Hydrographic teams at research institutes map lakes, harbours and rivers where a crewed launch is too deep, too dear or unsafe. They need an uncrewed survey catamaran. It must run straight lines slowly with an echo sounder, turn on the spot at each line's end, and carry a satellite antenna, a camera and radios. Two people bring it in a van, assemble it on the bank and launch it without a crane.

It works on calm fresh or salt water, in rain and spray, and is beached after each run. A stop by hand on board or by radio must cut propulsion but leave communications alive.

The maker is a small marine instrument workshop. It can't pay for moulds or dies at this volume, and two people build each boat.

| Target or limit | Value |
|---|---|
| Volume | 10 a year |
| Cost to build, without survey instruments | €15,000 |
| Length, drives stowed; beam | at most 5.0 m; 2.4 m |
| Longest rigid piece when packed | 2.4 m |
| Mass, ready to launch | at most 150 kg |
| Further payload on deck | 60 kg |
| Static thrust ahead | 440 N |
| Endurance at 2 knots | 8 h |
| Depth of water to work in, laden | 0.6 m |
| Height above water | at most 2.2 m |
| UHF antenna's mount above water | at least 1.2 m |
| Sounder's face under water | at least 0.1 m; liftable clear for beaching |
| Satellite antenna, UHF antenna, camera | 5/8-11 UNC, 1-14 UNS, 1/4-20 UNC threads |

The designer's answer:

**What the numbers ask for**

I design for 120 kg of boat plus 60 kg of payload, so 180 kg. The other load cases are full thrust ahead and astern, a grounding at 2 knots, and the boat standing on the shore.

**1. Hulls that fit a van**

A rigid 4.2 m hull breaks the 2.4 m packing limit and needs a mould. Bolted hull sections in 2 mm aluminium would pack. But the two hulls have about 10.4 m² of skin, which is 56 kg in aluminium against 12 kg in 0.9 mm coated cloth. That would take the boat to about 164 kg. So the hulls are inflatable: 460 mm across, 4.2 m long, on centres 1,550 mm apart.

Each hull has 15 gores, every one a cone or a cylinder. They are cut flat and need no form tool, which serves the cost aim. Edges butt on 50 mm inner tapes, except at both tips, where printed cones back the seams. At the relief valve's 0.28 bar the skin carries 0.028 × 230 = 6.4 N/mm, or 0.26 MPa on a 25 mm lap.

Each hull is a single chamber of about 0.55 m³. After a bad puncture the other hull has buoyancy enough to keep the boat from sinking, but it heels far and may capsize. I accepted that for fewer seams, but someone would then have to fetch it from water that may be unsafe for a crew. So a need is missed here: each hull must get a cloth bulkhead and a second set of valves, at the cost of a seam; its place has to be worked out so that the laden boat stays upright with any one chamber flat.

**2. A frame that rests on air**

Two side tubes lie in fabric sleeves, 37° inboard of the hulls' crowns, and three beams join them through welded tees. Side tubes and beams are 50.8 × 2 mm 6061-T6. Three rubber pads on each hull, 450 mm long, spread the load. Half of 180 kg is 883 N, or 883 / cos 37° = 1,106 N square to the sloping pads. Battery and drives lie aft of the pads' middle, so I estimate that each aft pad carries about twice the average, or 737 N. Over the 1.11 m between the end pads, full thrust adds 440 × 0.625 / 1.11 / 2 = 124 N to each aft pad, or 155 N square to it. At the other pads' width of 40 mm that would be 892 / 18,000 mm² = 50 kPa, twice the 25 kPa inside, and the tube would sink in. So the aft pads are 100 mm wide, as the next sleeve leaves no room for length. A 3 mm aluminium plate on their 7 mm of rubber spreads the tube's load over the whole width: 892 / 45,000 mm² = 20 kPa. How far the tube still sinks in is to be tested.

If one beam carried half of everything, each side would bend it by 441 N × 0.415 m = 183 N m. That is 65 MPa through the rail bolt's holes and about 150 MPa at their edges, where the alloy yields at about 240 MPa. It bears this at rest; fatigue at the holes has to be worked out before release. Two 38.1 mm square rails carry a 15 mm plywood deck.

**3. Steering at walking pace**

A rudder does little at 2 knots and nothing at rest. Two reversible propellers 560 mm apart give 220 N × 0.56 m = 123 N m of yaw with no steering gear. Turning on the spot and holding a line are to be tested afloat. Swivel is set by hand and locked. The thrust line crosses the column's axis, so thrust puts no torque on that lock.

Each pod holds a 24 V, 600 W brushed motor, direct on the shaft. It gives 3.3 N m at 1,500 rpm, or 518 W. An ideal 260 mm propeller would make about 305 N at rest from that, so 220 N is within reach. A 3 mm cross pin drives the propeller. At the 5 N m peak it sees 5 / 0.010 = 500 N on each side of the shaft, or 71 MPa in shear. A 6001 bearing takes thrust both ways; a 6900 in the nose slides, so that the shaft can grow.

**4. Legs that survive the bottom**

The column is a bought glass-fibre trolling-motor shaft, 28.6 mm across with a 4.8 mm wall. Thrust bends it by 220 N × 0.706 m = 155 N m at the lower bush, or 84 MPa. At its lowest setting this is 103 MPa.

A kick-up release would spare it in a grounding, but would also let go in reverse. I leave it out, and the column springs instead. The laden boat brings 95 J at 2 knots. I estimate that the column takes about 180 J before it breaks; this is to be tested, together with the latch and bracket that carry the blow.

For beaching, each drive tilts through 90° in seven notches. Ashore, the boat rests mostly on its two 8 mm skegs. What they and the hulls above them bear, standing and dragged, has to be worked out before release. Full reverse loads the latch pin with 220 × 805 / 93 = 1.9 kN, shared by two quadrants.

Two hand screws clamp each bracket. Reverse thrust asks 220 × 755 / 41 = 4.1 kN of the pair, so about 4 N m at each 50 mm knob. That is a firm hand, and the lowest setting needs more, about 5 N m. If a hand can't give that, the knobs must be larger. Through the motor board, a bolt to each rail takes the thrust's moment: 440 N × 0.625 m / 0.053 m / 2 = 2.6 kN, or 70 MPa in M8.

**5. Power kept away from the receivers**

One large case would put motor current beside the receivers and make a heavy lift. I use two bought protector cases. The small one holds eight 3.2 V, 100 Ah lithium iron phosphate cells, the fuses and the contactor. The large one holds computer, telemetry radio, satellite receiver and sounder electronics. Bought cases cost less than sealed boxes built here.

The pack holds 8 × 3.2 × 100 = 2,560 Wh, which allows at most 320 W for 8 hours, drained flat. The electronics take about 60 W of that. At full thrust both motors draw 50 A, so it lasts about two hours.

The stop button, the radio's kill relay and a watchdog all act on the contactor's coil. The radios are fed from ahead of the contactor and stay on. The boat must be armed again after a stop.

Each motor's H-bridge sits in the sealed head of its column and loses 3.3 W at 25 A. I estimate its heat sink at 35 K over still air, and 75 K at the 38 A peak, so peaks must be short. In air at 25 °C that is 100 °C, within reach of a hand that tilts the drive. So the control board, which reads each bridge's current, must allow 38 A for 10 s and then at most 25 A for a minute; this limit isn't in the model yet. The bridge loses 7.6 W at 38 A, so peak after peak averages (7.6 × 10 + 3.3 × 60) / 70 = 3.9 W, or about 41 K. Even the steady 25 A brings 35 + 35 = 70 °C when the air is at 35 °C, so a printed guard covers the heat sink from below and astern. Its 4 mm slots let air through but no finger. It also slows the air, so the heat sink's temperature behind it is to be tested, and the current limit with it.

**6. Antennas high, sounder in clean water**

A stayed mast over the front beam carries the UHF antenna at its top, and a crossarm for satellite antenna, compass and network radio. The camera has its own post on the bowsprit. The UHF antenna's mount and tip lie between the 1.2 m and 2.2 m limits. The mast rises beside the satellite antenna and shades a narrow strip of sky.

The sounder hangs from a pole beside the bowsprit, about 2.7 m ahead of the propellers and their bubbles. It slides up by 526 mm for beaching.

**How the pieces are made, at ten boats a year**

- Gores: PVC-coated polyester, knife-cut, rolled and hot-air welded.
- Tubes, rails and beams: sawn, drilled and anodised.
- Plates, trays and cheeks: laser-cut 5052, some bent. Bends need a radius and flat flanges. The aft pads' plates are rolled to the hull's curve.
- Hull caps, cones, skeg bases, collars, heads, heat sink guards and propellers: printed in nylon powder, since moulds can't pay. Pieces that must hold air or keep water out are painted.
- Swivel blocks and bracket jaws: milled 6061.
- Pods: turned. The barrel is steel because it carries the magnets' flux; nose and tail are aluminium. Paint protects them, helped in salt water by a zinc anode.
- Deck and motor board: routed marine plywood.
- Bought: motors, bearings, seals, columns, cases, cells, valves, stays, connectors and instruments.

**Cables**

- Each drive has a 12.5 mm power cable and a 6 mm signal cable. Both hang in slack loops, so that the drive can tilt and rise.
- Motor leads run down inside the column.
- The drives' signal leads run from the large case along a teak duct to a junction box.
- Mast, bowsprit and drive leads unplug. Sockets for different jobs differ in type, code or number of pins.

**Order of assembly**

1. Weld the stern and bow of each hull from their tip cones. Weld the stern to the middle, then glue the last ring seam, between middle and bow, flat on the bench.
2. Bolt beams, rails and motor board together.
3. Bring up the hulls and slide the side tubes through tees and sleeves. Fit the fabric decks and the deck plate.
4. Build each pod from the nose: brushes, rotor, barrel, tail, seals, propeller. Add bracket and head, and clamp the drive on.
5. Bolt down both cases on their plates, then fit trays and battery, and plug in.
6. Fit the bowsprit, step the mast and tension the stays.

For service, a drive leaves with its cables after two clamp screws and its plugs. A case leaves after four bolts and its plugs.

**Check against the brief**

The model below still lacks the bulkheads. No boat is released without them, nor without the current limit in its control board.

| Target | Verdict |
|---|---|
| 10 a year | Not shown yet: no piece needs a mould or die, but two people's hours for each boat have to be added up |
| €15,000 | Not costed: parts and hours have to be priced before release. Flat-cut gores, printed pieces, bought columns and cases serve it |
| Length, beam | Met: 4.4 m with drives tilted up, 2.01 m |
| Longest rigid piece | Met: rail, 2.13 m over its plugs |
| 150 kg | Open: 120 kg is a budget. The masses of all parts and cables have to be summed, and the boat weighed |
| 60 kg payload | To be tested: the beam is at 65 MPa, and I estimate the aft pads at 20 kPa under full thrust, against 25 kPa inside |
| 440 N | To be tested, with the clamp screws |
| 8 h at 2 knots | To be tested against 320 W, less the electronics and a reserve |
| 0.6 m of water | Met at the normal depth setting: fins about 0.5 m down, laden and trimmed by the stern. The lowest setting is 154 mm deeper and needs more water |
| 2.2 m height | Met: 1.96 m |
| UHF mount | Met: about 1.46 m laden |
| Sounder | Met: 0.13 m down on an even keel. Trim by the stern takes a few centimetres of that, but the pole can go 0.22 m deeper. Lifts clear |
| Threads | Met: all three |
| Rain, spray, salt water | To be tested: cases, heads and pods have seals, but the cases are cut for many sockets |
| Two people, no crane | To be tested: at 120 kg the boat has to be put together at the water's edge and slid in |
| Stop by hand or radio | Met in the circuit; each input to be tested before launch |

The weak spots are the single-chamber hulls, the heavily loaded aft pads, the legs without kick-up, the hand-tight clamps and the heads' heat at peak current.

design.py (build123d, millimetres) builds the pieces and their assembly, and ends with product, the parts list, where each made piece names the folder of its shop programs. Its other words: bodies: what moves as one, the first standing still; joins: how the copies of a body hold; joints: a tree, each at 0 in the pose drawn; stops: copies that meet at the end of a range; springs: their two ends; cables: drawn only; order: each copy with the way it comes from, and how far; show: about six seconds of the product at work; carries: the load of its use; yearly: how many are made in a year; spec: the ratings, loads, sizes and flows of such a product; drives: what moves each axis; tools: tool points with their payload. Part 1 of 5:

FILE: design.py
"""Uncrewed survey catamaran: two inflatable hulls, a tube frame, two trolling drives, two cases and an antenna mast."""

import functools
import math
from bisect import bisect
from collections import namedtuple
from itertools import accumulate

from build123d import *

# x runs forward from the stern tips, y to port; the fins of the drives touch z = 0, and the waterline lies near z = 400.

INCH = 25.4
SIDES = (-1, 1)  # starboard, port
SIDE_NAMES = ("starboard", "port")
CLEAR = {3: 3.4, 4: 4.5, 5: 5.5, 6: 6.6, 8: 8.5, 10: 10.5}  # clearance holes
PITCH = {3: 0.5, 4: 0.7, 5: 0.8, 6: 1, 8: 1.25, 10: 1.5}

# ---- Hulls: rows are (x, top, bottom) about the hull's axis; each gore between two rows is a cone, which is cut flat and takes no stretch
HULL_Y, HULL_Z, HULL_R = 775, 563, 230
SKIN, KEEL_GAP = 0.9, 0.3  # PVC-coated polyester, butted over welded inner tapes
STERN = [(60, -75, -150), (170, 10, -171), (300, 86, -190), (430, 140, -204), (570, 178, -216), (750, 208, -225), (950, 224, -229), (1200, HULL_R, -HULL_R)]
BOW = [(3200, HULL_R, -HULL_R), (3420, 225, -224), (3600, 207, -203), (3760, 177, -169), (3930, 127, -117), (4100, 63, -45), (4180, 32, -4)]
MIDDLE_GORE = (BOW[0][0] - STERN[-1][0]) // 2  # length of the two in the parallel body
TAPE_HALF, KEEL_HALF, KEEL_X = 25, 35, (100, 4095)  # laps of the tapes inside every seam and of the wear strip under the keel seam, and the ends of both
STERN_CONE, BOW_CONE = (62, 130), (4172, 4070)  # x of tip and mouth of the closed cones that back the seams there
CAP_WALL, CAP_GLUE, CAP_LAND = 2.5, 0.1, 1.5  # the land blunts the rim of a cap's mouth
BOW_CAP, STERN_CAP = (4150, 4180, 4202), (90, 4, -4)  # x of the mouth, of the end of the straight cone, and of the tip
VALVE_HOLE, VALVE_STEM, VALVE_NUT_DROP = 25, 24, 1.9
FILL_VALVE, RELIEF_VALVE = (660, 40), (1100, 5)  # x, and degrees above the inboard side's widest line
SIDE_ANGLE = 37  # the side tube lies this far inboard of the crown
PAD_T, PAD_W = 10, 40  # rubber between side tube and hull, which holds the tees 6.8 off the skin
AFT_PAD_W, AFT_PAD_PLATE = 100, 3.04  # the aft pads carry the most: wider, with a plate on thinner rubber
TEE_PAD = (110, 120, 3)  # wear pad under each tee that lies over the full hull: along it, round it, thick
SLEEVE_L, SLEEVE_FLAP = 450, 8  # length; degrees of the hull that each glued flap covers
SLEEVE_X = (1210, 1750, 2320)
PATCH_X, PATCH_ANGLE, PATCH_D = (1030, 3060), 18, 120  # D-rings for the hull's lashings, aft and forward
GIRTH_ANGLE = 115  # D-rings under the two forward beams, whose lines keep the hull from rolling out round its side tube
SKEG_X, SKEG_T, SKEG_ROOT, SKEG_DEPTH, SKEG_TANG = 1400, 8, 236, 130, 20
SKEG_BASE, SKEG_FOOT = (280, 42, 26), (296, 120, 3)  # its foot reaches past the wear strip to both sides of the keel seam
SKEG_BOLTS = (-80, 80)

# ---- Frame
TUBE_D, TUBE_WALL = 2 * INCH, 2
TUBE_R = TUBE_D / 2
TUBE_OFF = HULL_R + PAD_T + TUBE_R  # hull axis to side tube axis
TUBE_Y = HULL_Y - TUBE_OFF * math.sin(math.radians(SIDE_ANGLE))
FRAME_Z = HULL_Z + TUBE_OFF * math.cos(math.radians(SIDE_ANGLE))
SLEEVE_WRAP = math.degrees(math.acos((HULL_R - TUBE_R) / TUBE_OFF))  # where the sleeve leaves the hull for the tube
BEAM_X = (862, 2262, 2830)
TUBE_OVER = 55  # side tube beyond the end beams
TEE_D, TEE_WALL, TEE_RUN, TEE_TAPER = 2.25 * INCH, 2.8, 90, (8, 1.5)  # the run's ends taper, so that no edge meets the hull
TEE_FROM, TEE_TO, TEE_BOLT = 8, 95, 60  # along the branch, from the side tube's axis
BEAM_HALF = TUBE_Y - 29.5
PLUG_D, PLUG_L, PLUG_HEAD, PLUG_BORE, PLUG_BORE_DEPTH, PLUG_THREAD = 46.5, 72, 6, 25, 38, 20  # inside the side tube's ends
SADDLE_W, SADDLE_L, SADDLE_H, SADDLE_T = 44, 36, 14, 3  # across the tube, along it, high, under it
CLOTH, CLOTH_LAP = 0.6, 25  # fabric deck
CLOTH_BAYS = ((970, 2205), (2315, 2775))
RAIL, RAIL_WALL, RAIL_Y, RAIL_X = 1.5 * INCH, INCH / 8, 200, (782, 2906)
END_PLUG, SPRIT_PLUG = (4, 11), (5, 14)  # head and shank of the plugs that cover the sawn ends of rails and crossarm, and of the bowsprit
RAIL_Z = FRAME_Z + TUBE_R + SADDLE_T  # underside
DECK_T, DECK_X, DECK_HALF, DECK_CORNER = 15, (985, 2910), 220, 20
DECK_Z = RAIL_Z + RAIL + DECK_T  # top
DECK_SCREWS = (1020, 1740, 2560, 2880)
RIVET_NUTS = {5: (7, 10, 1, 14.5, 5.5), 6: (9, 13, 1.5, 16.5, 6.5)}  # hole, head, its height, body, thread
ACCESS = {6: 11, 8: 14, 10: 20}  # a screw's head passes through a tube's far wall, and clamps the near one
TEE_NUT_DRILL = {6: 8, 8: 10}
DUCT_X, DUCT_Y, DUCT = 1725, -188, (470, 56, 36)  # wooden cable duct between the cases
DUCT_GROOVE, DUCT_SCREWS, DUCT_TIES, DUCT_TIE_Z, DUCT_TIE_HOLE = (36, 6), (-110, 200), (-215, -155, 140), 9, 6.5
WOOD_PILOT = 2.8

# ---- Motor board and transom sleeves
COLUMN_X, COLUMN_Y = 700, 280
PLY_T, BOARD_HALF, BOARD_BOTTOM, BOARD_SHOULDER, BOARD_STEP, BOARD_CORNER, BOARD_FILLET = 25, 380, 700, 817, 224, 30, 5
HORN_W, HORN_TOP = 94.5, 904
TRANSOM_T, TRANSOM_W, TRANSOM_WALL, TRANSOM_Z = 2.25 * INCH, 4 * INCH, INCH / 8, (822, 905)
BOARD_BOLTS = (-345, -100, 100, 345)
HORN_BOLT_Y, HORN_BOLT_Z = 34, 836
BOARD_X = BEAM_X[0] - TUBE_R - SADDLE_T - PLY_T  # between its two plies
HANGER_PLATE, HANGER_GROOVE = 30, 9  # a bolt hangs the board from each rail, against the moment of the thrust

# ---- Clamp bracket and swivel block: (a, b) is forward and up from the tilt pivot
PIVOT_X, PIVOT_Z = 55, 955  # ahead of the column; above the floor
PIVOT_D, PIVOT_PLAY, PIVOT_BUSH, PIVOT_FLANGE = 12, 0.05, 14, 1
PIVOT_HEAD, PIVOT_HEAD_H, PIVOT_THREAD = 0.75 * INCH, 6, 16
CHEEK_T, QUADRANT_R, CHEEK_TOP, CHEEK_FRONT = 7.94, 100, 20, 121
BLOCK_W = 50
CHEEK_GAP = BLOCK_W + 2 * PIVOT_FLANGE + 0.2
CHEEK_OUT = CHEEK_GAP / 2 + CHEEK_T
THROAT_A = BOARD_X - TRANSOM_T / 2 - COLUMN_X - PIVOT_X  # the transom's aft face
THROAT_B = TRANSOM_Z[1] - PIVOT_Z
TILT, NOTCHES, NOTCH_W = 90, 7, 10.8
LATCH_AT, LATCH_D, LATCH_SLOT, LATCH_TRAVEL = (-5, -93), 10, 10.2, 12.5
LATCH_HEAD, LATCH_HEAD_H, LATCH_THREAD = 20, 8, 12
SPRING_D, SPRING_WIRE, SPRING_COILS, SPRING_FREE, SPRING_PLUG, SPRING_THREAD = 8, 0.8, 12, 36, 10, 13
BLOCK_AFT, BLOCK_FRONT, BLOCK_TOP, BLOCK_BOTTOM = -85, 6, 50, -95
BLOCK_NECK, BLOCK_EAR, BLOCK_BOSS, BLOCK_TAIL, BLOCK_FILLET = -25, 30, 16, (-22, -137), 8
BLOCK_SEAT, BLOCK_SEAT_DEPTH, BLOCK_BORE = 36, 25, 32
SPRING_FITTED = LATCH_AT[1] - LATCH_D / 2 - BLOCK_TAIL[1] - SPRING_PLUG
PAD_BOTTOM, PAD_CHAMFER, PAD_BOLTS = TRANSOM_Z[0] - PIVOT_Z, 8, ((15.5, -35), (15.5, -78))
JAW_A, JAW_T, JAW_HALF, JAW_BOTTOM, JAW_TOP, JAW_BOLTS = 98, 20, 47, -110, 3, (-8, -40)
JAW_SHOULDER, JAW_FILLET = THROAT_B - 6, 5
CLAMP_Y, CLAMP_B, CLAMP_STUD = 29, -91, 40  # half way down the pad's seat, for thrust ahead and astern
CLAMP_BALL, CLAMP_NECK, CLAMP_BALL_Z = 7.8, (5, 6), 7.5  # the stud's ball end passes through the jaw's thread; its neck, and its centre above the pad's face
CLAMP_PAD_D, CLAMP_PAD_RIM, CLAMP_PAD_T, CLAMP_SOCKET, CLAMP_SEAT = 28, 4, 7, 8, 118
CLAMP_LIP_D, CLAMP_LIP_Z, CLAMP_LIP_SHUT = 10.4, (8.3, 10.6), (6.2, 9)  # the lip is swaged over the ball between these heights, to this inside and outside
SWIVEL, STOP_R, STOP_PIN, STOP_PIN_SEAT, STOP_SLOT, STOP_DEPTH = 90, 24, 6, 10, 6.6, 7  # stop pin in an arc groove
LOCK_B = 39  # swivel lock screw
COLLAR_D, COLLAR_H, COLLAR_EAR, COLLAR_EAR_HALF, COLLAR_SCREW, COLLAR_SLIT = 60, 35, 50, 12, (39, 22), 3  # the knob turns clear of the rim, and passes between the cheeks as the drive tilts
SKIRT_L, SKIRT_PLAY, SKIRT_GROOVE = 20, 0.5, 1.2
BUSH_L, BUSH_FLANGE, BUSH_FLANGE_T, BUSH_BORE, BUSH_PRESS = 22, 42, 4, 29.1, 0.08
BUSH_GROOVE = (BLOCK_SEAT - 2, BUSH_L / 2 - 3.2, BUSH_L / 2 + 3.2)  # a set screw in it keeps the bush in

# ---- Column and head
COLUMN_D, COLUMN_WALL = 1.125 * INCH, 3 * INCH / 16  # pultruded glass fibre, which springs back from a grounding
POTTING, LEADS_AT = (-16, 4), (6, 2.4)  # resin round the motor leads shuts the pod off from the head
HEAD_Z, HEAD_WALL = 1240, 3  # height of the seam
HEAD = [(-135, -60, 60, -33, 28, 3, 0), (-90, -66, 66, -35, 36, 3, 0), (-30, -70, 70, -37, 45, 3, 0), (20, -70, 70, -37, 45, 3, 0), (80, -62, 62, -27, 34, 3, 0), (160, -44, 44, -18, 20, 3, 0)]
HEAD_ENDS = dict(start=(32, "dome"), end=(9, "flat"))
NECK_BOTTOM, NECK_D, SOCKET_D, SOCKET_TOP, SOCKET_BORE, HEAD_BOLT_Z = -46, (46, 74), 40, 22, 29.2, 11
HEAD_SCREWS, HEAD_SCREW_SEAT = [(x, side * y) for x, y in ((-70, 54), (25, 56), (115, 28)) for side in SIDES], -6
BASE_RIM, COVER_RIM, RIM_H, HEAD_LIP, LIP_H = 8, 5.8, 5, 6.2, 2  # widths and the lip's start, in from the outside
HEAD_GROOVE, HEAD_GROOVE_DEPTH, HEAD_SEAL = (2, 5.4), 2, 3  # the shut cover squeezes the sponge strip by a third
NECK_ORING, NECK_GROOVE = (28, 3), (33.4, -39, -35)
POWER_GLAND, NOSE_GLAND_Z = (66, -36), -12  # x, z of its seat; the signal gland lies under the seam
DRIVER, DRIVER_AT, DRIVER_HOLES, PCB_T, PCB_CORNER = (76, 80), (-68, -10), (66, 70), 1.6, 3
DRIVER_PLUGS, XT60_PITCH, XT60_H, XH_H = {"supply": (23, -24), "motor": (23, 0), "signal": (23, 24)}, 7.2, 10, 7  # keyed sockets on the board, and their heights
SINK, SINK_BASE, SINK_X, SINK_WELL, GAP_PAD, GAP_PAD_FITTED = (40, 40, 25), 5, -71.3, (-70, 33), (35, 35, 2), 1.5  # heat sink under the bridge, in a channel that is open below and astern
SINK_TOP = DRIVER_AT[1] - GAP_PAD_FITTED
GUARD_X, GUARD_HALF, GUARD_T, GUARD_Z, GUARD_SLOT = (-112, -29), 41, 3, -40, (30, 4, 6.2)  # under the heat sink: its upper face lies at that z; length, width and pitch of its slots
VENT_AT, VENT, VENT_HOLE = (100, 0, -19), (12, 0.3), 3  # the sealed head breathes through a membrane
GLAND_WALL = 4

# ---- Pod: stations forward from the column, along the propeller's axis
POD_Z, POD_R, POD_BORE, BARREL_BORE = 150, 44, 80, 77.9
NOSE_TIP, NOSE_FULL, BARREL_X, TAIL_END, SPIGOT_L, SPIGOT_PLAY = 78, 28, (-185, -35), -220, 12, 0.08
NOSE_FACE, TAIL_FACE = BARREL_X[1] - SPIGOT_L, BARREL_X[0] + SPIGOT_L
ORING, ORING_GROOVE, ORING_W, ORING_AT = (76, 2.5), 76.1, 3.3, 6
COLUMN_SEAT, COLUMN_SOCKET, WELL_D, WELL_BOTTOM, LEAD_HOLE, LEAD_DROP, COLUMN_SET = 4, 28.8, 22, -31, 13, -23, 27
COLUMN_Z = (POD_Z + COLUMN_SEAT, HEAD_Z + SOCKET_TOP)
NOSE_BEARING, TAIL_BEARING = (10, 22, 6, 13.8), (12, 28, 8, 17.1)  # 6900 and 6001: bore, outside, width, inner ring
NOSE_PLAY, NOSE_LEAD_IN, NOSE_ROOM, NOSE_SHOULDER = 0.02, 0.8, 20, (12.5, 1.5)  # the nose bearing is pressed on the shaft, passes between the brushes, and slides in its G7 seat
BEARING_X, BEARING_PRESS, TAIL_ROOM, TAIL_WEB, SEAL, SEAL_DEPTH = -193, 0.01, 54, 20, (10, 22, 7), 16
RETAINER_R, RETAINER_THREAD, END_FLOAT = 18.5, 9, 0.5  # the tail bearing takes the thrust both ways; the shaft is free to grow in the nose
CIRCLIP_GROOVE = (11.5, BEARING_X - TAIL_BEARING[2] - 1.1, BEARING_X - TAIL_BEARING[2])  # DIN 471, 12 x 1
SEAL_STEP = (-205, -203.4)  # a lead-in from the seals' track up to the bearing's seat: the inner ring passes 1 clear of the track
CORE_X, CORE_D, AIR_GAP, WINDING, COMMUTATOR = (-165, -85), 57, 0.5, (50, 17), (28, 17)
COMMUTATOR_CONE, BRUSH_FREE = 3, 12  # the cone parts the brushes, which their braids hold at this radius
SHAFT_SEAT, SHAFT_PRESS, SHAFT_COLLAR, SHAFT_COLLAR_X = 14, 0.03, 16, -182
TIE_R, TIE_L, TIE_SEAT, TIE_POCKET, TIE_THREAD, TIE_GRIP = 32.5, 180, -208, 14, 15, 6
TIE_ORING, TIE_RECESS = (6, 1.5), (9, 1.15)  # each dome nut's flange bears on metal, and shuts an O-ring into a recess round its bolt
CLOCK_PIN, CLOCK_R, CLOCK_HOLE = (2, 8), 42.2, 2.1  # a dowel in the nose's shoulder clocks the barrel, and so the magnets, to the brushes
CARD_D, CARD_T, CARD_SCREW, CARD_THREAD = 58, 3, (12, 20), 7
PROP_R, PROP_PITCH, HUB_X, HUB_D = 130, 100, (-270, -222), (40, 80)
BLADE = [(20, 44, 11, 0), (45, 60, 8, 0), (75, 68, 6, 2), (105, 56, 4, 8), (122, 34, 3, 14), (PROP_R, 10, 2, 18)]  # radius, chord, thickness, skew
BLADE_X, DRIVE_PIN_X, DRIVE_PIN, NUT_SEAT, SHAFT_END, PROP_THREAD = -243, -226, (3, 28), -256, -270, 8
FIN_SCREWS, FIN_THREAD, FIN_FOOT = (20, -197), 12, 7
FIN = [(-48, -90, 165, 11), (-100, -118, 120, 8), (-142, -146, 76, 6), (-POD_Z, -152, 50, 4)]  # z, middle, chord, thickness
ANODE_Z, ANODE, ANODE_SCREW = POD_Z + 70, (50, 22), (-19.5, -7)
BOND_X, BOND_THREAD, BOND_TAG = 23, 10, (4.3, 8, 0.8)  # the anode's lead is screwed to the nose

# ---- Bowsprit, mast and posts
SPRIT, SPRIT_WALL, SPRIT_X, SPRIT_BOLTS, FORESTAY_X = 2 * INCH, INCH / 8, (2620, 3520), (2660, 2885), 3490
SPRIT_TOP = DECK_Z + SPRIT
MAST_X, MAST_TOP, FOOT_FLANGE, FOOT_L, FOOT_BOLT, FOOT_THREAD = BEAM_X[2], 1885, 8, 70, 45, 25
MAST_FOOT = SPRIT_TOP + FOOT_FLANGE
CAP_FLANGE, CAP_L, CAP_BOLT, MARINE_STUD, MARINE_L = 10, 36, 20, INCH, 22  # 1-14 UNS marine antenna mount
ANTENNA_D, ANTENNA_L = 28, 460
HOUND_Z, HOUND_T, HOUND_R, HOUND_BORE, HOUND_BEND, HOUND_RADIUS = 1630, 3.04, 37, 51.2, 42, 4
TAB_W, TAB_HOLE, STAY_SLOPE, STAY_BEARINGS, RIGGING_L = 22, 22, 46, (0, -135, 135), 130
ARM_W, ARM_H, ARM_WALL, ARM_X, ARM_Z = INCH, 1.5 * INCH, 2, (-185, 215), 1700  # x from the mast
ARM_Y = -TUBE_R - SADDLE_T - ARM_W / 2
U_BOLT_D, U_BOLT_R, U_BOLT_LEG, U_BOLT_THREAD, MAST_SADDLE_W = 5, TUBE_R + 2.5, 66, 20, 70
DISC_X, DISC_D, DISC_POST, DISC_POST_D, DISC_THREAD, SURVEY_STUD, SURVEY_L = -158, 175, 42, 22, 15, 0.625 * INCH, 16  # 5/8-11 UNC survey antenna mount
COMPASS_X, RADIO_X, RADIO, RADIO_BOLT, AERIAL_X = 62, 160, (110, 40, 52), 35, 47
MAST_TIES = (995, 1325, 1540)
CAMERA_X, CAMERA_POST, CAMERA_POST_D, CAMERA_THREADS, TRIPOD, BALL_HEAD = 2990, 270, INCH, (22, 12), INCH / 4, 48  # 1/4-20 UNC camera mount
POLE_X, POLE_Y, POLE_D, POLE_WALL, POLE_Z = 3150, -70, 0.875 * INCH, 2, (330, 1235)  # beside the bowsprit, clear of the forestay and of the camera's view
POLE_CLAMP, POLE_CLAMP_D, POLE_SLIT, POLE_KNOB = 85, 38, 12, (-26, 70)  # heights are above the bowsprit's top
POLE_FLANGE, POLE_WEB, POLE_LIP, POLE_SCREW = (80, 10), 20, (20, 6), 29
POLE_CAP_D, POLE_CAP_L, POLE_CAP_GRIP, POLE_CAP_HOLE = 30, 25, 20, 8
STOP_POST_AT, STOP_POST, STOP_POST_D, STOP_FLANGE, STOP_SCREW, STOP_GLAND = (1015, 140), 205, 36, (50, 78, 8), 28, (180, 135)  # the gland's bearing and height
STOP_PANEL, STOP_EAR, STOP_EAR_D, STOP_FLAT = 3, 22, 9, 6.9  # the lid takes the button on the bench; a flat in its hole keeps it from turning
STOP_ROOM, STOP_FLOOR, STOP_WALL = 24, 120, 2.5  # the contacts stand in a closed room in the post's top
STOP_GROOVE, STOP_GASKET, STOP_SEAL, STOP_SEAL_FITTED = (26.4, 33.2), (27, 32.6), (16, 20, 1), 0.8  # a foam ring under the lid, and a rubber washer under the button

# ---- Cases: x of the middle, length and width at the rim, depth of base and lid, side of the hinges, hinges, latches as (side, offset)
Case = namedtuple("Case", "x length width depth lid hinge_side hinges latches")
FORE, PORT, AFT, STARBOARD = 0, 90, 180, 270
SMALL = Case(1272, 420, 370, 138, 66, FORE, (-100, 100), ((AFT, -75), (AFT, 75)))
LARGE = Case(2230, 495, 615, 258, 68, AFT, (-200, 200), ((STARBOARD, 0), (PORT, 0)))
LID_GROOVE, LID_SEAL = (5, 4), (3.2, 5)  # width and height; the shut lid squeezes the seal by a fifth
CASE_WALL, CASE_DRAFT, CASE_CORNER, RIM, RIM_DOWN, RIM_UP = 4, 3, 32, 10, 16, 12
HINGE_OUT, HINGE_STOP, LID_OPEN = 9, 7.5, 105
CATCH_AT, CATCH_W, CATCH_HEEL, CATCH_OPEN = (6, 26), 40, 14, 45
WHEEL_BOX, WHEEL_AT = 66, (205, -265)
PANEL, PANEL_T, PANEL_Z, WINDOW, HOOD = (336, 145), 3.42, 105, (296, 105), (12, 16)  # the hood's height and reach
GASKET_T, GASKET_FITTED, GASKET_STOP = 3, 2, (4.3, 8)  # closed-cell foam, squeezed down to a stop at each screw
PANEL_PITCH = ((PANEL[0] + WINDOW[0]) / 12, (PANEL[1] + WINDOW[1]) / 4)
PANEL_SCREWS = [(i * PANEL_PITCH[0], j * PANEL_PITCH[1]) for i in range(-3, 4) for j in (-1, 0, 1) if j or abs(i) == 3]
PANEL_SOCKETS, SOCKET_THREAD, HOLE_PLAY = [(x, 8) for x in (90, 30, -30, -90)], 16, 0.2
# bulkhead sockets with a threaded nose: threads in the wall and on the nose, flange, nut, the plug's size and its cable
Jack = namedtuple("Jack", "wall nose pitch flange flats plug length cable")
TNC, N_TYPE = Jack(INCH / 2, 7 * INCH / 16, INCH / 28, 18, 16, 15, 32, 5), Jack(0.625 * INCH, 0.625 * INCH, INCH / 24, 22, 19, 21, 40, 5)
DRIVE_JACK = Jack(28, 30, 1.5, 38, 34, 38, 70, 12.5)
JACK_BACK, JACK_FLANGE, JACK_NOSE, JACK_GRIP, JACK_NUT = 14, 3, 15, 10, 4
SMALL_GLANDS = [(FORE, 115, 65), (FORE, 80, 65)]  # side, offset, height
DRIVE_SOCKETS, BUTTON_AT, CHARGE_AT = [(AFT, 30, 58), (AFT, -30, 58)], (AFT, 0, 108), (FORE, 20, 100)  # on the end walls: a stowed drive's head passes along each side
MAST_SOCKETS = [(FORE, y, z) for z in (120, 80) for y in (-110, -70, -30)]  # both antennas, compass, mast radio, camera, transducer
# each case is screwed to a plate, and comes off the deck with it: the plate, its window, and the place of its four bolts
SMALL_PLATE, LARGE_PLATE, PLATE_EAR, MOUNT_HEAD_HOLE = ((400, 300), (320, 200), (514, 100)), ((380, 400), (300, 240), (570, 280)), 30, 12
MOUNT_SEAL, BUFFER_H, BUFFER_THREAD, TRAY_T = (6.7, 11, 1), 20, 7, 4.76
CASE_Z = DECK_Z + TRAY_T
TRAY_Z = CASE_WALL + MOUNT_SEAL[2] + BUFFER_H + TRAY_T  # top, above the case's underside
POWER_TRAY, POWER_MOUNTS = (378, 332, 24), [(x, y) for y in (-115, 130) for x in (-180, 180)]
BOARD_TRAY, BOARD_MOUNTS = (400, 440, 15), [(x, y) for y in (-140, 140) for x in (-170, 170)]
CELL, CELL_POLES, CELL_POST, CELLS_Y = (160, 50, 118), 110, 4, -50
SEPARATOR_T, LINER_T = 0.5, 1  # insulating sheets between the cells and under them
CELL_PITCH, PACK = CELL[1] + SEPARATOR_T, (2 * CELL[0] + SEPARATOR_T, 4 * CELL[1] + 3 * SEPARATOR_T)
CRADLE_T, CRADLE_R, CRADLE_HALF, CRADLE_H, CRADLE_SCREW_Y, CRADLE_PASS = 2.28, 2.28, 189, 112, (-80, 20), 12
SPACER_D, SPACER_WALL, CRADLE_TAB = INCH / 2, 3, 22
CELL_TOP = CRADLE_T + LINER_T + CELL[2]
END_ROD, TOP_ROD = ((PACK[0] + SPACER_D) / 2, 98), (53, CELL_TOP + SPACER_D / 2)  # sleeved rods shut the cells in at both ends and from above
CELL_PAD, CELL_PAD_FITTED, LINK_T, LINK_W = 4, 2.8, 2.28, 20
CRADLE_IN = PACK[1] / 2 + CELL_PAD_FITTED
INNER_POLE, OUTER_POLE = (CELL[0] + SEPARATOR_T - CELL_POLES) / 2, (CELL[0] + SEPARATOR_T + CELL_POLES) / 2
COVER_T, COVER_R, COVER_Z, COVER_HEM, COVER_PLAY = 2, 3, 146, 114, 0.4  # a clear cover over all terminals, which hangs on the top rods
COVER_IN = (PACK[0] / 2 + 2, PACK[1] / 2 + COVER_PLAY)
LEAD_SLOT, SENSE_X = 10, 86  # narrower than a finger
COVER_SLOTS = [(-INNER_POLE, 136), (INNER_POLE, 136), (SENSE_X, 142)]  # x and top
CONTROL, CONTROL_AT, CONTROL_HOLES, STANDOFF = (120, 90), (-125, 30), (110, 80), 10
CONTROL_PLUGS = {"supply": (-36, -36), "starboard": (-8, -36), "port": (24, -36), "stop": (-36, 36), "radio": (-12, 36), "compass": (12, 36), "inertial": (36, 36), "computer": (50, 0)}
UNIT_LUG, UNIT_LUG_T, TERMINAL_D, TERMINAL_H = 14, 3, 10, 8
# bought units: size, place on their tray, and terminals or keyed sockets on top
Unit = namedtuple("Unit", "length width height x y terminals")
POWER_UNITS = {"Isolator": Unit(52, 52, 48, -128, 90, [(-16, 0), (16, 0), (16, 14)]), "Contactor": Unit(52, 50, 62, -40, 90, [(-14, 0), (14, 0), (0, -14), (0, 14)]),
               "Battery manager": Unit(126, 52, 20, 88, 92, [(-50, 0), (50, 0)]), "Main fuse": Unit(72, 34, 30, -112, 146, [(22, 0), (-22, 0)]),
               "Fuse block": Unit(150, 36, 30, 62, 138, [(-64, 0), (64, 0), (-27, 0), (8, 0), (-46, 8), (36, 0), (-10, 9)])}
BOARD_UNITS = {"Computer": Unit(180, 130, 55, 45, 135, [(x, -45) for x in range(-75, 76, 25)]), "Echo sounder": Unit(200, 130, 60, 35, -135, [(x, 45) for x in (-70, 0, 70)]),
               "Inertial unit": Unit(50, 50, 25, 0, 0, [(-12, -12), (-12, 12)]), "Satellite receiver": Unit(110, 90, 40, 120, 0, [(x, 0) for x in (-40, 0, 40)]),
               "Telemetry radio": Unit(80, 50, 25, -140, 190, [(x, 0) for x in (-27, -9, 9, 27)]), "Converter 12 V": Unit(80, 50, 25, -140, -190, [(x, y) for x in (-26, 0, 26) for y in (-14, 14)]),
               "Converter 5 V": Unit(80, 50, 25, -140, -80, [(x, 0) for x in (-26, 0, 26)])}
JUNCTION = Unit(70, 32, 24, 1012, -125, [(x, 0) for x in (-24, -8, 8, 24)])  # on the deck, across the boat

UP = (Align.CENTER, Align.CENTER, Align.MIN)
X, Y, Z = Vector(1, 0, 0), Vector(0, 1, 0), Vector(0, 0, 1)


# ======== Features

def at(point, z_dir=Z, x_dir=None):
    return Plane(origin=point, z_dir=z_dir, x_dir=x_dir).location


def polar(radius, degrees, centre=(0, 0)):
    return centre[0] + radius * math.cos(math.radians(degrees)), centre[1] + radius * math.sin(math.radians(degrees))


def boss(d, start, end, mode=Mode.ADD):
    """A cylinder along z of each current location."""
    with Locations((0, 0, min(start, end))):
        Cylinder(d / 2, abs(end - start), align=UP, mode=mode)


def bore(d, start, end):
    boss(d, start, end, Mode.SUBTRACT)


def block(xs, ys, zs, mode=Mode.ADD):
    with Locations((min(xs), min(ys), min(zs))):
        Box(abs(xs[1] - xs[0]), abs(ys[1] - ys[0]), abs(zs[1] - zs[0]), align=Align.MIN, mode=mode)


def hexagon(flats, start, end, mode=Mode.ADD):
    add(Solid.extrude(Face(Wire.make_polygon([(*polar(flats / math.sqrt(3), 60 * k), start) for k in range(6)])), (0, 0, end - start)), mode=mode)


def drilled(d, pitch, depth):
    """Tap drill, and its depth under a blind thread."""
    return round(d - pitch, 1), depth + 3 * pitch


def tapped(d, depth, pitch=None):
    """A blind thread below each current location."""
    core, deep = drilled(d, pitch or PITCH[d], depth)
    bore(d, 5, -depth)
    bore(core, 0, -deep)


def outline(points):
    """A face through points; a third number is the radius of the arc that leads to the point, positive if it turns left."""
    edges = []
    for a, b in zip([points[-1], *points], points):
        p, q = Vector(*a[:2]), Vector(*b[:2])
        if len(b) > 2:
            sag = b[2] - math.copysign(math.sqrt(max(b[2] ** 2 - (q - p).length ** 2 / 4, 0)), b[2])
            edges.append(Edge.make_three_point_arc(p, (p + q) / 2 + (q - p).normalized().cross(Z) * sag, q))
        elif (q - p).length > 1e-6:
            edges.append(Edge.make_line(p, q))
    face = Face(Wire(edges))
    return face if face.normal_at().Z > 0 else -face


def spin(profile, mode=Mode.ADD):
    """Revolves (radius, z) points about z; the ends are closed to the axis."""
    revolve(Plane.XZ * outline([(0, profile[0][1]), *profile, (0, profile[-1][1])]), Axis.Z, mode=mode)


def pad(face, plane, start, end, mode=Mode.ADD):
    """Extrudes a sketch on a plane between two offsets."""
    extrude(plane.offset(start) * face, end - start, dir=plane.z_dir, mode=mode)


def corners(sketch, points):
    return [v for v in sketch.vertices() if any(math.hypot(v.X - x, v.Y - y) < 0.01 for x, y in points)]


def round_tube(d, wall, plane, start, end):
    with BuildSketch() as section:
        Circle(d / 2)
        Circle(d / 2 - wall, mode=Mode.SUBTRACT)
    pad(section.sketch, plane, start, end)


def box_tube(w, h, wall, plane, start, end):
    with BuildSketch() as section:
        RectangleRounded(w, h, wall)
        Rectangle(w - 2 * wall, h - 2 * wall, mode=Mode.SUBTRACT)
    pad(section.sketch, plane, start, end)


def grid(size):
    return [(x * size[0] / 2, y * size[1] / 2) for x in SIDES for y in SIDES]


# ======== Hulls

ROWS = STERN + BOW
SEAMS = sorted([row[0] for row in ROWS] + [STERN[-1][0] + MIDDLE_GORE])
MIDDLE_TAPE = (STERN[-1][0] - TAPE_HALF, BOW[0][0] + TAPE_HALF)


def row_circle(k, out):
    """Height of the centre and radius at row k, that far outside the skin."""
    a, b = (STERN[-1], BOW[0]) if ROWS[k][1] == HULL_R else (ROWS[max(k - 1, 0)], ROWS[min(k + 1, len(ROWS) - 1)])
    top, bottom = (ROWS[k][n] + way * out * math.hypot(1, (b[n] - a[n]) / (b[0] - a[0])) for n, way in ((1, 1), (2, -1)))
    return (top + bottom) / 2, (top - bottom) / 2


def hull_circle(x, out=0.0):
    """Height of the centre and radius of the section at x, that far outside the skin."""
    k = min(max(bisect([row[0] for row in ROWS], x) - 1, 0), len(ROWS) - 2)
    t = (x - ROWS[k][0]) / (ROWS[k + 1][0] - ROWS[k][0])
    return tuple(a + t * (b - a) for a, b in zip(row_circle(k, out), row_circle(k + 1, out)))


def hull_point(x, degrees, out=0.0):
    """degrees: 0 to port, 90 up."""
    centre, radius = hull_circle(x, out)
    return Vector(x, *polar(radius, degrees, (0, centre)))


def hull_normal(x, degrees):
    along = hull_point(x + 1, degrees) - hull_point(x, degrees)
    return Vector(0, *polar(1, degrees + 90)).cross(along).normalized()


def on_hull(x, degrees, side):
    """A place on the skin, facing out of that side."""
    turn = 90 + side * (degrees - 90)
    return at(hull_point(x, turn), hull_normal(x, turn))


def hull_ring(x, centre, radius):
    return Face(Wire.make_circle(radius, Plane((x, 0, centre), x_dir=Z, z_dir=X)))


def hull_stations(start, end):
    return [start, *(row[0] for row in ROWS if start < row[0] < end), end]


def hull_loft(out, start, end, mode=Mode.ADD):
    loft([hull_ring(x, *hull_circle(x, out)) for x in hull_stations(start, end)], ruled=True, mode=mode)


def hull_layer(outer, inner, start, end):
    with BuildPart() as layer:
        hull_loft(outer, start, end)
        hull_loft(inner, start, end, Mode.SUBTRACT)
    return layer.part


def keel_zone(half, start, end):
    """The room under the hull's centres, as far as half to each side of the keel."""
    with BuildPart() as zone:
        pad(outline([(start, -2 * HULL_R), (end, -2 * HULL_R), *((x, hull_circle(x)[0]) for x in hull_stations(start, end)[::-1])]), Plane.XZ, -half, half)
    return zone.part


def gore_rim(x, out):
    """An edge of the cloth at a seam, which is cut square to it."""
    lean = lambda degrees: (hull_normal(x - 1, degrees) + hull_normal(x, degrees)).normalized().X
    top, bottom = (hull_point(x + (out + SKIN / 2) * lean(degrees), degrees, out) for degrees in (90, 270))
    return Edge.make_circle((top - bottom).length / 2, Plane((top + bottom) / 2, x_dir=top - bottom, z_dir=Y.cross(top - bottom)))


def hull_gore(start, end):
    rims = [gore_rim(start, 0), gore_rim(end, 0), gore_rim(end, -SKIN), gore_rim(start, -SKIN)]
    with BuildPart() as gore:
        add(Solid(Shell([Face.make_surface_from_curves(a, b) for a, b in zip(rims, [*rims[1:], rims[0]])])))
        add(keel_zone(KEEL_GAP / 2, start - SKIN, end + SKIN), mode=Mode.SUBTRACT)
    return gore.part


def make_stern_gore(k):
    return hull_gore(STERN[k][0], STERN[k + 1][0])


def make_bow_gore(k):
    return hull_gore(BOW[k][0], BOW[k + 1][0])


def gore_of(valve):
    """The number of the stern gore that takes it."""
    return bisect([row[0] for row in STERN], valve[0]) - 1


def make_valve_gore(valve, side):
    """Its hole faces that side."""
    with BuildPart() as gore:
        add(make_stern_gore(gore_of(valve)))
        with Locations(on_hull(*valve, side)):
            bore(VALVE_HOLE, -10, 10)
    return gore.part


def make_middle_gore():
    with BuildPart() as gore:
        round_tube(2 * HULL_R, SKIN, Plane.YZ, 0, MIDDLE_GORE)
    return gore.part


def make_seam_tape(start, end):
    """The lengths of tape inside the keel seam and the ring seams of a third of the hull; they overlap where they cross, and are drawn as one"""
    with BuildPart() as zone:
        add(keel_zone(TAPE_HALF, start, end))
        for x in (x for x in SEAMS if start < x < end):
            block((x - TAPE_HALF, x + TAPE_HALF), (-HULL_R, HULL_R), (-HULL_R, HULL_R))
    with BuildPart() as tape:
        add(hull_layer(-SKIN, -2 * SKIN, start, end))
        add(zone.part, mode=Mode.INTERSECT)
    return tape.part


def make_keel_strip():
    with BuildPart() as strip:
        add(hull_layer(SKIN, 0, *KEEL_X))
        add(keel_zone(KEEL_HALF, *KEEL_X), mode=Mode.INTERSECT)
    return strip.part


def hull_cap(mouth, shoulder, tip):
    outward = math.copysign(1, tip - mouth)
    land = mouth + outward * CAP_LAND
    rim, (centre, radius) = (hull_circle(x, CAP_GLUE + CAP_WALL) for x in (land, shoulder))
    drift = (centre - hull_circle(mouth)[0]) / (shoulder - mouth) * (tip - shoulder)
    with BuildPart() as cap:
        loft([hull_ring(mouth, *rim), hull_ring(land, *rim), hull_ring(shoulder, centre, radius)], ruled=True)
        loft([hull_ring(shoulder + (tip - shoulder) * t, centre + drift * t, radius * f) for t, f in ((0, 1), (0.3, 0.87), (0.6, 0.7), (1, 0.25))])
        loft([hull_ring(x, *hull_circle(x, CAP_GLUE)) for x in (mouth, shoulder + outward)], mode=Mode.SUBTRACT)
    return cap.part


def make_bow_cap():
    return hull_cap(*BOW_CAP)


def make_stern_cap():
    return hull_cap(*STERN_CAP)


def tip_cone(tip, mouth, tape_end):
    """Glued inside the skin, with a recess for the end of the keel tape."""
    inward = math.copysign(1, mouth - tip)
    lap = sorted((tape_end - 2 * inward, mouth))
    with BuildPart() as recess:
        add(hull_layer(SKIN, -2 * SKIN - CAP_GLUE, *lap))
        add(keel_zone(TAPE_HALF + 2, *lap), mode=Mode.INTERSECT)
    with BuildPart() as cone:
        hull_loft(-SKIN - CAP_GLUE, *sorted((tip, mouth)))
        hull_loft(-2 * SKIN - CAP_WALL, *sorted((tip + inward * CAP_WALL, mouth)), Mode.SUBTRACT)
        add(recess.part, mode=Mode.SUBTRACT)
    return cone.part


def make_stern_cone():
    return tip_cone(*STERN_CONE, KEEL_X[0])


def make_bow_cone():
    return tip_cone(*BOW_CONE, KEEL_X[1])


def make_hull_sleeve():
    """Glued to the hull on both sides of the side tube; z points from the hull's axis to the tube's."""
    def run(t):
        return ([polar(HULL_R + t, 90 - a) for a in (SLEEVE_WRAP + SLEEVE_FLAP, SLEEVE_WRAP)], [polar(TUBE_R + t, 90 + a, (0, TUBE_OFF)) for a in (-SLEEVE_WRAP, SLEEVE_WRAP)],
                [polar(HULL_R + t, 90 + a) for a in (SLEEVE_WRAP, SLEEVE_WRAP + SLEEVE_FLAP)])

    points = [p for (a, b), r in zip(run(SKIN), (HULL_R, TUBE_R, HULL_R)) for p in (a, (*b, r + SKIN))]
    points += [p for (a, b), r in zip(run(0)[::-1], (HULL_R, TUBE_R, HULL_R)) for p in (b, (*a, -r))]
    with BuildPart() as sleeve:
        pad(outline(points), Plane.YZ, 0, SLEEVE_L)
    return sleeve.part


def hull_pad(length, width, thickness):
    """Sheet rubber that lies on the crown of the parallel body, about the origin's x."""
    half, outer = math.degrees(width / 2 / (HULL_R + thickness / 2)), HULL_R + thickness
    with BuildPart() as rubber:
        pad(outline([polar(outer, 90 - half), (*polar(outer, 90 + half), outer), polar(HULL_R, 90 + half), (*polar(HULL_R, 90 - half), -HULL_R)]), Plane.YZ, -length / 2, length / 2)
    return rubber.part


def make_chafe_pad():
    return hull_pad(SLEEVE_L, PAD_W, PAD_T)


def make_aft_pad():
    return hull_pad(SLEEVE_L, AFT_PAD_W, PAD_T - AFT_PAD_PLATE)


def make_aft_pad_plate():
    """Rolled to the hull's curve; round corners spare the cloth when the hull is packed."""
    with BuildPart() as plate:
        round_tube(2 * (HULL_R + PAD_T), AFT_PAD_PLATE, Plane.YZ, -SLEEVE_L, SLEEVE_L)
        with BuildSketch():
            RectangleRounded(SLEEVE_L, AFT_PAD_W, 10)
        extrude(amount=2 * HULL_R, mode=Mode.INTERSECT)
    return plate.part


def make_tee_pad():
    return hull_pad(*TEE_PAD)


def valve(cap_d, cap_h):
    with BuildPart() as body:
        spin([(VALVE_STEM / 2, -22), (VALVE_STEM / 2, 0), (25, 0), (25, 2), (cap_d / 2, 5), (cap_d / 2, cap_h - 2), (cap_d / 2 - 2, cap_h)])
        block((-cap_d / 3, cap_d / 3), (-2, 2), (cap_h, cap_h + 4))
        bore(16, -22, 2)
    return body.part


def make_fill_valve():
    return valve(34, 12)


def make_relief_valve():
    return valve(28, 16)


def make_valve_nut():
    with BuildPart() as nut:
        boss(40, 0, 3)
        hexagon(32, 3, 12)
        bore(VALVE_STEM, 0, 12)
    return nut.part


def make_patch(lead):
    """Its ring lies aft, or that many degrees round from there."""
    with BuildPart() as patch:
        round_tube(2 * (HULL_R + 2), 2, Plane.YZ, -PATCH_D, PATCH_D)
        boss(PATCH_D, 0, 2 * HULL_R, Mode.INTERSECT)
        with Locations(Rot(0, 0, lead)):
            block((-5, 30), (-13, 13), (HULL_R + 1, HULL_R + 9))
            with Locations(Location((-16, 0, HULL_R + 11), (0, 15, 0))):
                Torus(19, 2.5)
    return patch.part


def make_skeg_base():
    """z = 0 is the underside of the keel strip."""
    (length, width, height), (foot_l, foot_w, foot_t), axis = SKEG_BASE, SKEG_FOOT, at((0, 0, HULL_R + SKIN), X)
    with BuildPart() as foot:
        with BuildSketch(Plane.XY.offset(-height)):
            RectangleRounded(foot_l, foot_w, 30)
        extrude(amount=2 * height)
        with Locations(axis):
            boss(2 * (HULL_R + SKIN + foot_t), -foot_l, foot_l, Mode.INTERSECT)
    with BuildPart() as strip:
        with Locations(axis):
            boss(2 * (HULL_R + SKIN), -foot_l, foot_l)
        block((-foot_l, foot_l), (-KEEL_HALF - 1, KEEL_HALF + 1), (-height, height), Mode.INTERSECT)
    with BuildPart() as base:
        with BuildSketch(Plane.XY.offset(-height)):
            SlotOverall(length, width)
        extrude(amount=height + 5)
        fillet(base.faces().sort_by(Axis.Z)[0].edges(), 5)
        add(foot.part)
        add(strip.part, mode=Mode.SUBTRACT)
        with Locations(axis):
            bore(2 * HULL_R, -foot_l, foot_l)
        block((-SKEG_ROOT / 2 - 0.3, SKEG_ROOT / 2 + 0.3), (-SKEG_T / 2 - 0.2, SKEG_T / 2 + 0.2), (-height, SKEG_TANG - height), Mode.SUBTRACT)
        with Locations(*(at((x, 0, SKEG_TANG / 2 - height), Y) for x in SKEG_BOLTS)):
            bore(CLEAR[6], -width, width)
    return base.part


def skeg_outline():
    half = SKEG_ROOT / 2
    tips = [(half - 70, -SKEG_DEPTH), (-half - 45, -SKEG_DEPTH)]
    with BuildSketch() as blade:
        add(outline([(-half, SKEG_TANG), (-half, 0), tips[1], tips[0], (half, 0), (half, SKEG_TANG)]))
        fillet(corners(blade, tips), 55)
        with Locations(*((x, SKEG_TANG / 2) for x in SKEG_BOLTS)):
            Circle(CLEAR[6] / 2, mode=Mode.SUBTRACT)
    return blade.face()


def make_skeg():
    with BuildPart() as skeg:
        pad(skeg_outline(), Plane.XY, 0, SKEG_T)
    return skeg.part


# ======== Frame and deck

def make_side_tube():
    with BuildPart() as tube:
        round_tube(TUBE_D, TUBE_WALL, Plane.YZ, BEAM_X[0] - TUBE_OVER, BEAM_X[2] + TUBE_OVER)
        with Locations((BEAM_X[0], 0), (BEAM_X[2], 0)):
            bore(CLEAR[8], 0, TUBE_D)
    return tube.part


PLUG_PROFILE = [(PLUG_D / 2 - 1, -PLUG_L), (PLUG_D / 2, 1 - PLUG_L), (PLUG_D / 2, 0), (TUBE_R, 0), (TUBE_R, PLUG_HEAD - 2), (TUBE_R - 2, PLUG_HEAD)]


def make_tube_plug():
    with BuildPart() as plug:
        spin(PLUG_PROFILE)
        bore(PLUG_BORE, PLUG_HEAD, PLUG_HEAD - PLUG_BORE_DEPTH)
        with Locations(at((PLUG_D / 2, 0, -TUBE_OVER), X)):
            tapped(8, PLUG_THREAD)
    return plug.part


BEAM_HOLES = [side * y for y in (RAIL_Y, TUBE_Y - TEE_BOLT) for side in SIDES]


def crossbeam(board_bolts=()):
    with BuildPart() as beam:
        round_tube(TUBE_D, TUBE_WALL, Plane.ZX, -BEAM_HALF, BEAM_HALF)
        with Locations(*((0, y) for y in BEAM_HOLES), *(at((0, y, 0), X) for y in board_bolts)):
            bore(CLEAR[8], -TUBE_D, TUBE_D)
    return beam.part


def make_crossbeam():
    return crossbeam()


def make_aft_beam():
    return crossbeam(BOARD_BOLTS)


TEE_PROFILE = [(TEE_D / 2 - TEE_TAPER[1], -TEE_RUN / 2), (TEE_D / 2, TEE_TAPER[0] - TEE_RUN / 2), (TEE_D / 2, TEE_RUN / 2 - TEE_TAPER[0]), (TEE_D / 2 - TEE_TAPER[1], TEE_RUN / 2)]


def make_tee_run():
    """Turned about z; the hole for the eye bolt faces x."""
    with BuildPart() as run:
        spin(TEE_PROFILE)
        bore(TEE_D - 2 * TEE_WALL, -TEE_RUN / 2, TEE_RUN / 2)
        with Locations(at((0, 0, 0), X)):
            bore(CLEAR[8], 0, TEE_D)
    return run.part


def make_tee_branch():
    with BuildPart() as branch:
        round_tube(TEE_D, TEE_WALL, Plane.ZX, TEE_FROM, TEE_TO)
        with Locations(at((0, 0, 0), X)):
            bore(TEE_D, -TEE_D, TEE_D)
        with Locations((0, TEE_BOLT)):
            bore(CLEAR[8], -TEE_D, TEE_D)
    return branch.part


def saddle_outline(width):
    """The tube's axis is the origin; the flat back faces +y."""
    back, half = TUBE_R + SADDLE_T, width / 2
    lip = math.sqrt(TUBE_R ** 2 - (back - SADDLE_H) ** 2)
    return outline([(half, back), (-half, back), (-half, back - SADDLE_H), (-lip, back - SADDLE_H), (lip, back - SADDLE_H, -TUBE_R), (half, back - SADDLE_H)])


def saddle(width, d, holes):
    with BuildPart() as seat:
        pad(saddle_outline(width), Plane.XY, -SADDLE_L / 2, SADDLE_L / 2)
        with Locations(*(at((x, 0, 0), Y) for x in holes)):
            bore(d, 0, TUBE_D)
    return seat.part


def make_saddle():
    return saddle(SADDLE_W, CLEAR[8], [0])


def make_mast_saddle():
    return saddle(MAST_SADDLE_W, CLEAR[U_BOLT_D], [-U_BOLT_R, U_BOLT_R])


CLOTH_DIP = SLEEVE_WRAP - SIDE_ANGLE  # the sleeve's outer run falls by this angle


def fabric_deck(start, end):
    """Lies on the sleeves of both side tubes; z = 0 is the tubes' axes."""
    def edge(radius):
        turn = polar(radius, 90 - CLOTH_DIP, (TUBE_Y, 0))
        return polar(CLOTH_LAP, -CLOTH_DIP, turn), turn, (TUBE_Y, radius)

    inner, outer = TUBE_R + SKIN, TUBE_R + SKIN + CLOTH
    (a, b, c), (d, e, f) = edge(outer), edge(inner)
    flip = lambda p: (-p[0], p[1])
    with BuildPart() as cloth:
        pad(outline([a, b, (*c, outer), flip(c), (*flip(b), outer), flip(a), flip(d), flip(e), (*flip(f), -inner), f, (*e, -inner), d]), Plane.YZ, 0, end - start)
    return cloth.part


def make_aft_fabric_deck():
    return fabric_deck(*CLOTH_BAYS[0])


def make_fore_fabric_deck():
    return fabric_deck(*CLOTH_BAYS[1])


def inside_screw(place, d, width):
    with Locations(place):
        bore(CLEAR[d], 0, width)
        bore(ACCESS[d], -width, 0)


def make_rail():
    with BuildPart() as rail:
        box_tube(RAIL, RAIL, RAIL_WALL, Plane.YZ, *RAIL_X)
        for x in BEAM_X:
            inside_screw(at((x, 0, 0), -Z), 8, RAIL)
        with Locations((BOARD_X, 0)):
            bore(CLEAR[8], -RAIL, 0)
        with Locations(*((x, 0) for x in DECK_SCREWS)):
            bore(RIVET_NUTS[5][0], 0, RAIL)
    return rail.part


DECK_FIXINGS = [(x, side * RAIL_Y) for x in DECK_SCREWS for side in SIDES]
DECK_MOUNTS = [(case.x + x, y) for case, mounts in ((SMALL, POWER_MOUNTS), (LARGE, BOARD_MOUNTS)) for x, y in mounts]
PLATE_BOLTS = [(case.x + x, y) for case, plate in ((SMALL, SMALL_PLATE), (LARGE, LARGE_PLATE)) for x, y in grid(plate[2])]

DECK_NUTS = PLATE_BOLTS + [(STOP_POST_AT[0], STOP_POST_AT[1] + side * STOP_SCREW) for side in SIDES]
DECK_SPRIT = [(x, 0) for x in SPRIT_BOLTS]
DECK_PILOTS = [(DUCT_X + x, DUCT_Y) for x in DUCT_SCREWS] + [(JUNCTION.x, JUNCTION.y + side * (JUNCTION.length + UNIT_LUG) / 2) for side in SIDES]
SUNK = {4: 8, 5: 11.2}  # heads of the countersunk wood screw and ISO 10642 screw


def deck_outline():
    with BuildSketch() as plan:
        with Locations((sum(DECK_X) / 2, 0)):
            RectangleRounded(DECK_X[1] - DECK_X[0], 2 * DECK_HALF, DECK_CORNER)
    return plan.face()


def make_deck_plate():
    with BuildPart() as deck:
        pad(deck_outline(), Plane.XY, -DECK_T, 0)
        with Locations(*DECK_FIXINGS):
            CounterSinkHole(CLEAR[5] / 2, SUNK[5] / 2, DECK_T, 90)
            bore(RIVET_NUTS[5][1] + 1, -DECK_T, RIVET_NUTS[5][2] - DECK_T)
        for d, places in ((TEE_NUT_DRILL[6], DECK_NUTS), (TEE_NUT_DRILL[8], DECK_SPRIT), (WOOD_PILOT, DECK_PILOTS), (MOUNT_HEAD_HOLE, DECK_MOUNTS)):
            with Locations(*places):
                bore(d, -DECK_T, 0)
    return deck.part


def make_cable_duct():
    (length, width, height), (groove, depth) = DUCT, DUCT_GROOVE
    with BuildPart() as duct:
        Box(length, width, height, align=UP)
        block((-length, length), (-groove / 2, groove / 2), (height - depth, height), Mode.SUBTRACT)
        with Locations(*((x, 0, height - depth) for x in DUCT_SCREWS)):
            CounterSinkHole(CLEAR[4] / 2, SUNK[4] / 2, height, 90)
        with Locations(*(at((x, 0, DUCT_TIE_Z), Y) for x in DUCT_TIES)):
            bore(DUCT_TIE_HOLE, -width, width)
    return duct.part


HORN_BOLTS = [side * COLUMN_Y + k * HORN_BOLT_Y for side in SIDES for k in SIDES]


def board_outline():
    """Across the boat and up; a horn under each drive."""
    half = [(BOARD_HALF, BOARD_BOTTOM), (BOARD_HALF, BOARD_SHOULDER), (COLUMN_Y + HORN_W / 2, BOARD_SHOULDER), (COLUMN_Y + HORN_W / 2, HORN_TOP),
            (COLUMN_Y - HORN_W / 2, HORN_TOP), (COLUMN_Y - HORN_W / 2, BOARD_SHOULDER), (BOARD_STEP, BOARD_SHOULDER), (BOARD_STEP, RAIL_Z)]
    both = lambda *ks: [(side * half[k][0], half[k][1]) for k in ks for side in SIDES]
    with BuildSketch() as plan:
        add(outline(half + [(-y, z) for y, z in half[::-1]]))
        fillet(corners(plan, both(0)), BOARD_CORNER)
        fillet(corners(plan, both(1, 2, 5, 7)), BOARD_FILLET)
    return plan.face()


def make_motor_board():
    """One ply; two are glued with their grooved faces together."""
    with BuildPart() as ply:
        pad(board_outline(), Plane.XY, 0, PLY_T)
        with Locations(*((y, FRAME_Z) for y in BOARD_BOLTS)):
            bore(CLEAR[8], 0, PLY_T)
        with Locations(*((y, HORN_BOLT_Z) for y in HORN_BOLTS)):
            bore(CLEAR[6], 0, PLY_T)
        with Locations(*((side * RAIL_Y, 0) for side in SIDES)):
            block((-HANGER_GROOVE / 2, HANGER_GROOVE / 2), (BOARD_BOTTOM, HORN_TOP), (PLY_T - HANGER_GROOVE / 2, PLY_T), Mode.SUBTRACT)
    return ply.part


def hanger_outline():
    with BuildSketch() as plan:
        RectangleRounded(HANGER_PLATE, HANGER_PLATE, 3)
        Circle(CLEAR[8] / 2, mode=Mode.SUBTRACT)
    return plan.face()


def make_hanger_plate():
    with BuildPart() as plate:
        pad(hanger_outline(), Plane.XY, 0, CHEEK_T)
    return plate.part


def make_transom_sleeve():
    with BuildPart() as sleeve:
        box_tube(TRANSOM_T, TRANSOM_W, TRANSOM_WALL, Plane.XY, *TRANSOM_Z)
        with Locations(*(at((0, k * HORN_BOLT_Y, HORN_BOLT_Z), X) for k in SIDES)):
            bore(CLEAR[6], -TRANSOM_T, TRANSOM_T)
    return sleeve.part


# ======== Clamp bracket: flat pieces are drawn in (a, b), with z across the boat

CHEEK_BOLTS = [*PAD_BOLTS, *((JAW_A + JAW_T / 2, b) for b in JAW_BOLTS)]


def cheek_outline():
    on_rim = lambda v: -math.sqrt(QUADRANT_R ** 2 - v ** 2)
    with BuildSketch() as plan:
        add(outline([(on_rim(CHEEK_TOP), CHEEK_TOP), (THROAT_A, on_rim(THROAT_A), QUADRANT_R), (THROAT_A, THROAT_B), (CHEEK_FRONT, THROAT_B), (CHEEK_FRONT, JAW_TOP + 4), (70, CHEEK_TOP)]))
        fillet(corners(plan, [(CHEEK_FRONT, JAW_TOP + 4), (70, CHEEK_TOP)]), 12)
        for k in range(NOTCHES):
            with Locations(Rot(0, 0, -k * TILT / (NOTCHES - 1)) * Pos(LATCH_AT[0], LATCH_AT[1] + 0.4 - LATCH_TRAVEL)):
                SlotCenterToCenter(2 * LATCH_TRAVEL, NOTCH_W, rotation=90, mode=Mode.SUBTRACT)
        with Locations(*CHEEK_BOLTS):
            Circle(CLEAR[8] / 2, mode=Mode.SUBTRACT)
    return plan.face()


def make_bracket_cheek():
    with BuildPart() as cheek:
        pad(cheek_outline(), Plane.XY, 0, CHEEK_T)
        bore(PIVOT_D, 0, CHEEK_T)
    return cheek.part


def pad_outline():
    """Its aft face stops the drive upright, its top stops it raised."""
    return outline([(BLOCK_FRONT, PAD_BOTTOM), (THROAT_A, PAD_BOTTOM), (THROAT_A, -BLOCK_BOSS), (BLOCK_FRONT + PAD_CHAMFER, -BLOCK_BOSS), (BLOCK_FRONT, -BLOCK_BOSS - PAD_CHAMFER)])


def make_bracket_pad():
    with BuildPart() as spacer:
        pad(pad_outline(), Plane.XY, -CHEEK_GAP / 2, CHEEK_GAP / 2)
        with Locations(*PAD_BOLTS):
            bore(CLEAR[8], -CHEEK_GAP, CHEEK_GAP)
    return spacer.part


def jaw_outline():
    """Across the boat and up."""
    half = [(JAW_HALF, JAW_BOTTOM), (JAW_HALF, JAW_SHOULDER), (CHEEK_GAP / 2, JAW_SHOULDER), (CHEEK_GAP / 2, JAW_TOP)]
    with BuildSketch() as plan:
        add(outline(half + [(-y, b) for y, b in half[::-1]]))
        fillet(corners(plan, [(side * y, b) for y, b in half[:2] for side in SIDES]), 12)
        fillet(corners(plan, [(side * half[2][0], half[2][1]) for side in SIDES]), JAW_FILLET)
    return plan.face()


def make_bracket_jaw():
    with BuildPart() as jaw:
        pad(jaw_outline(), Plane.XY, 0, JAW_T)
        with Locations(*((side * CLAMP_Y, CLAMP_B) for side in SIDES)):
            bore(10, 0, JAW_T)
        with Locations(*(at((0, b, JAW_T / 2), X) for b in JAW_BOLTS)):
            bore(CLEAR[8], -CHEEK_GAP, CHEEK_GAP)
    return jaw.part


CLAMP_PAD_PROFILE = [(CLAMP_PAD_D / 2, 0), (CLAMP_PAD_D / 2, CLAMP_PAD_RIM), (8, CLAMP_PAD_T), (CLAMP_LIP_D / 2, CLAMP_PAD_T), (CLAMP_LIP_D / 2, CLAMP_LIP_Z[0])]
CLAMP_POINT = CLAMP_BALL_Z - CLAMP_BALL / 2 / math.sin(math.radians(CLAMP_SEAT / 2))  # the ball bears in the drill's cone
CLAMP_FLOOR = CLAMP_POINT + CLAMP_SOCKET / 2 / math.tan(math.radians(CLAMP_SEAT / 2))


def make_clamp_pad(lip=CLAMP_LIP_SHUT):
    """lip: inside and outside at its mouth."""
    with BuildPart() as foot:
        spin([*CLAMP_PAD_PROFILE, *((d / 2, CLAMP_LIP_Z[1]) for d in lip[::-1]), (CLAMP_SOCKET / 2, CLAMP_LIP_Z[0]), (CLAMP_SOCKET / 2, CLAMP_FLOOR), (0, CLAMP_POINT)])
    return foot.part


CLAMP_REACH = CLAMP_STUD - CLAMP_BALL / 2  # from the knob's hub to the ball's centre


def make_clamp_screw():
    neck, length = CLAMP_NECK
    with BuildPart() as screw:
        add(make_star_knob(50, 34, 18, 10, CLAMP_REACH - length))
        with Locations((0, 0, -CLAMP_REACH)):
            boss(neck, 0, length)
            Sphere(CLAMP_BALL / 2)
    return screw.part


def pin_shank(d, length, thread, thread_l):
    """A shank from z = 0 that ends in a thread, without its relief."""
    p, r = PITCH[thread], thread / 2
    return [(d / 2, 0), (d / 2, length - 0.5), (d / 2 - 0.5, length), (r, length), (r, length + thread_l - p), (r - p, length + thread_l)]


RELIEF = {6: 2, 8: 2.65, 10: 3.15}


def thread_relief(thread, start):
    """Diameter, start and end of the groove at a thread's shoulder."""
    return thread - 1.5 * PITCH[thread], start, start + RELIEF[thread]
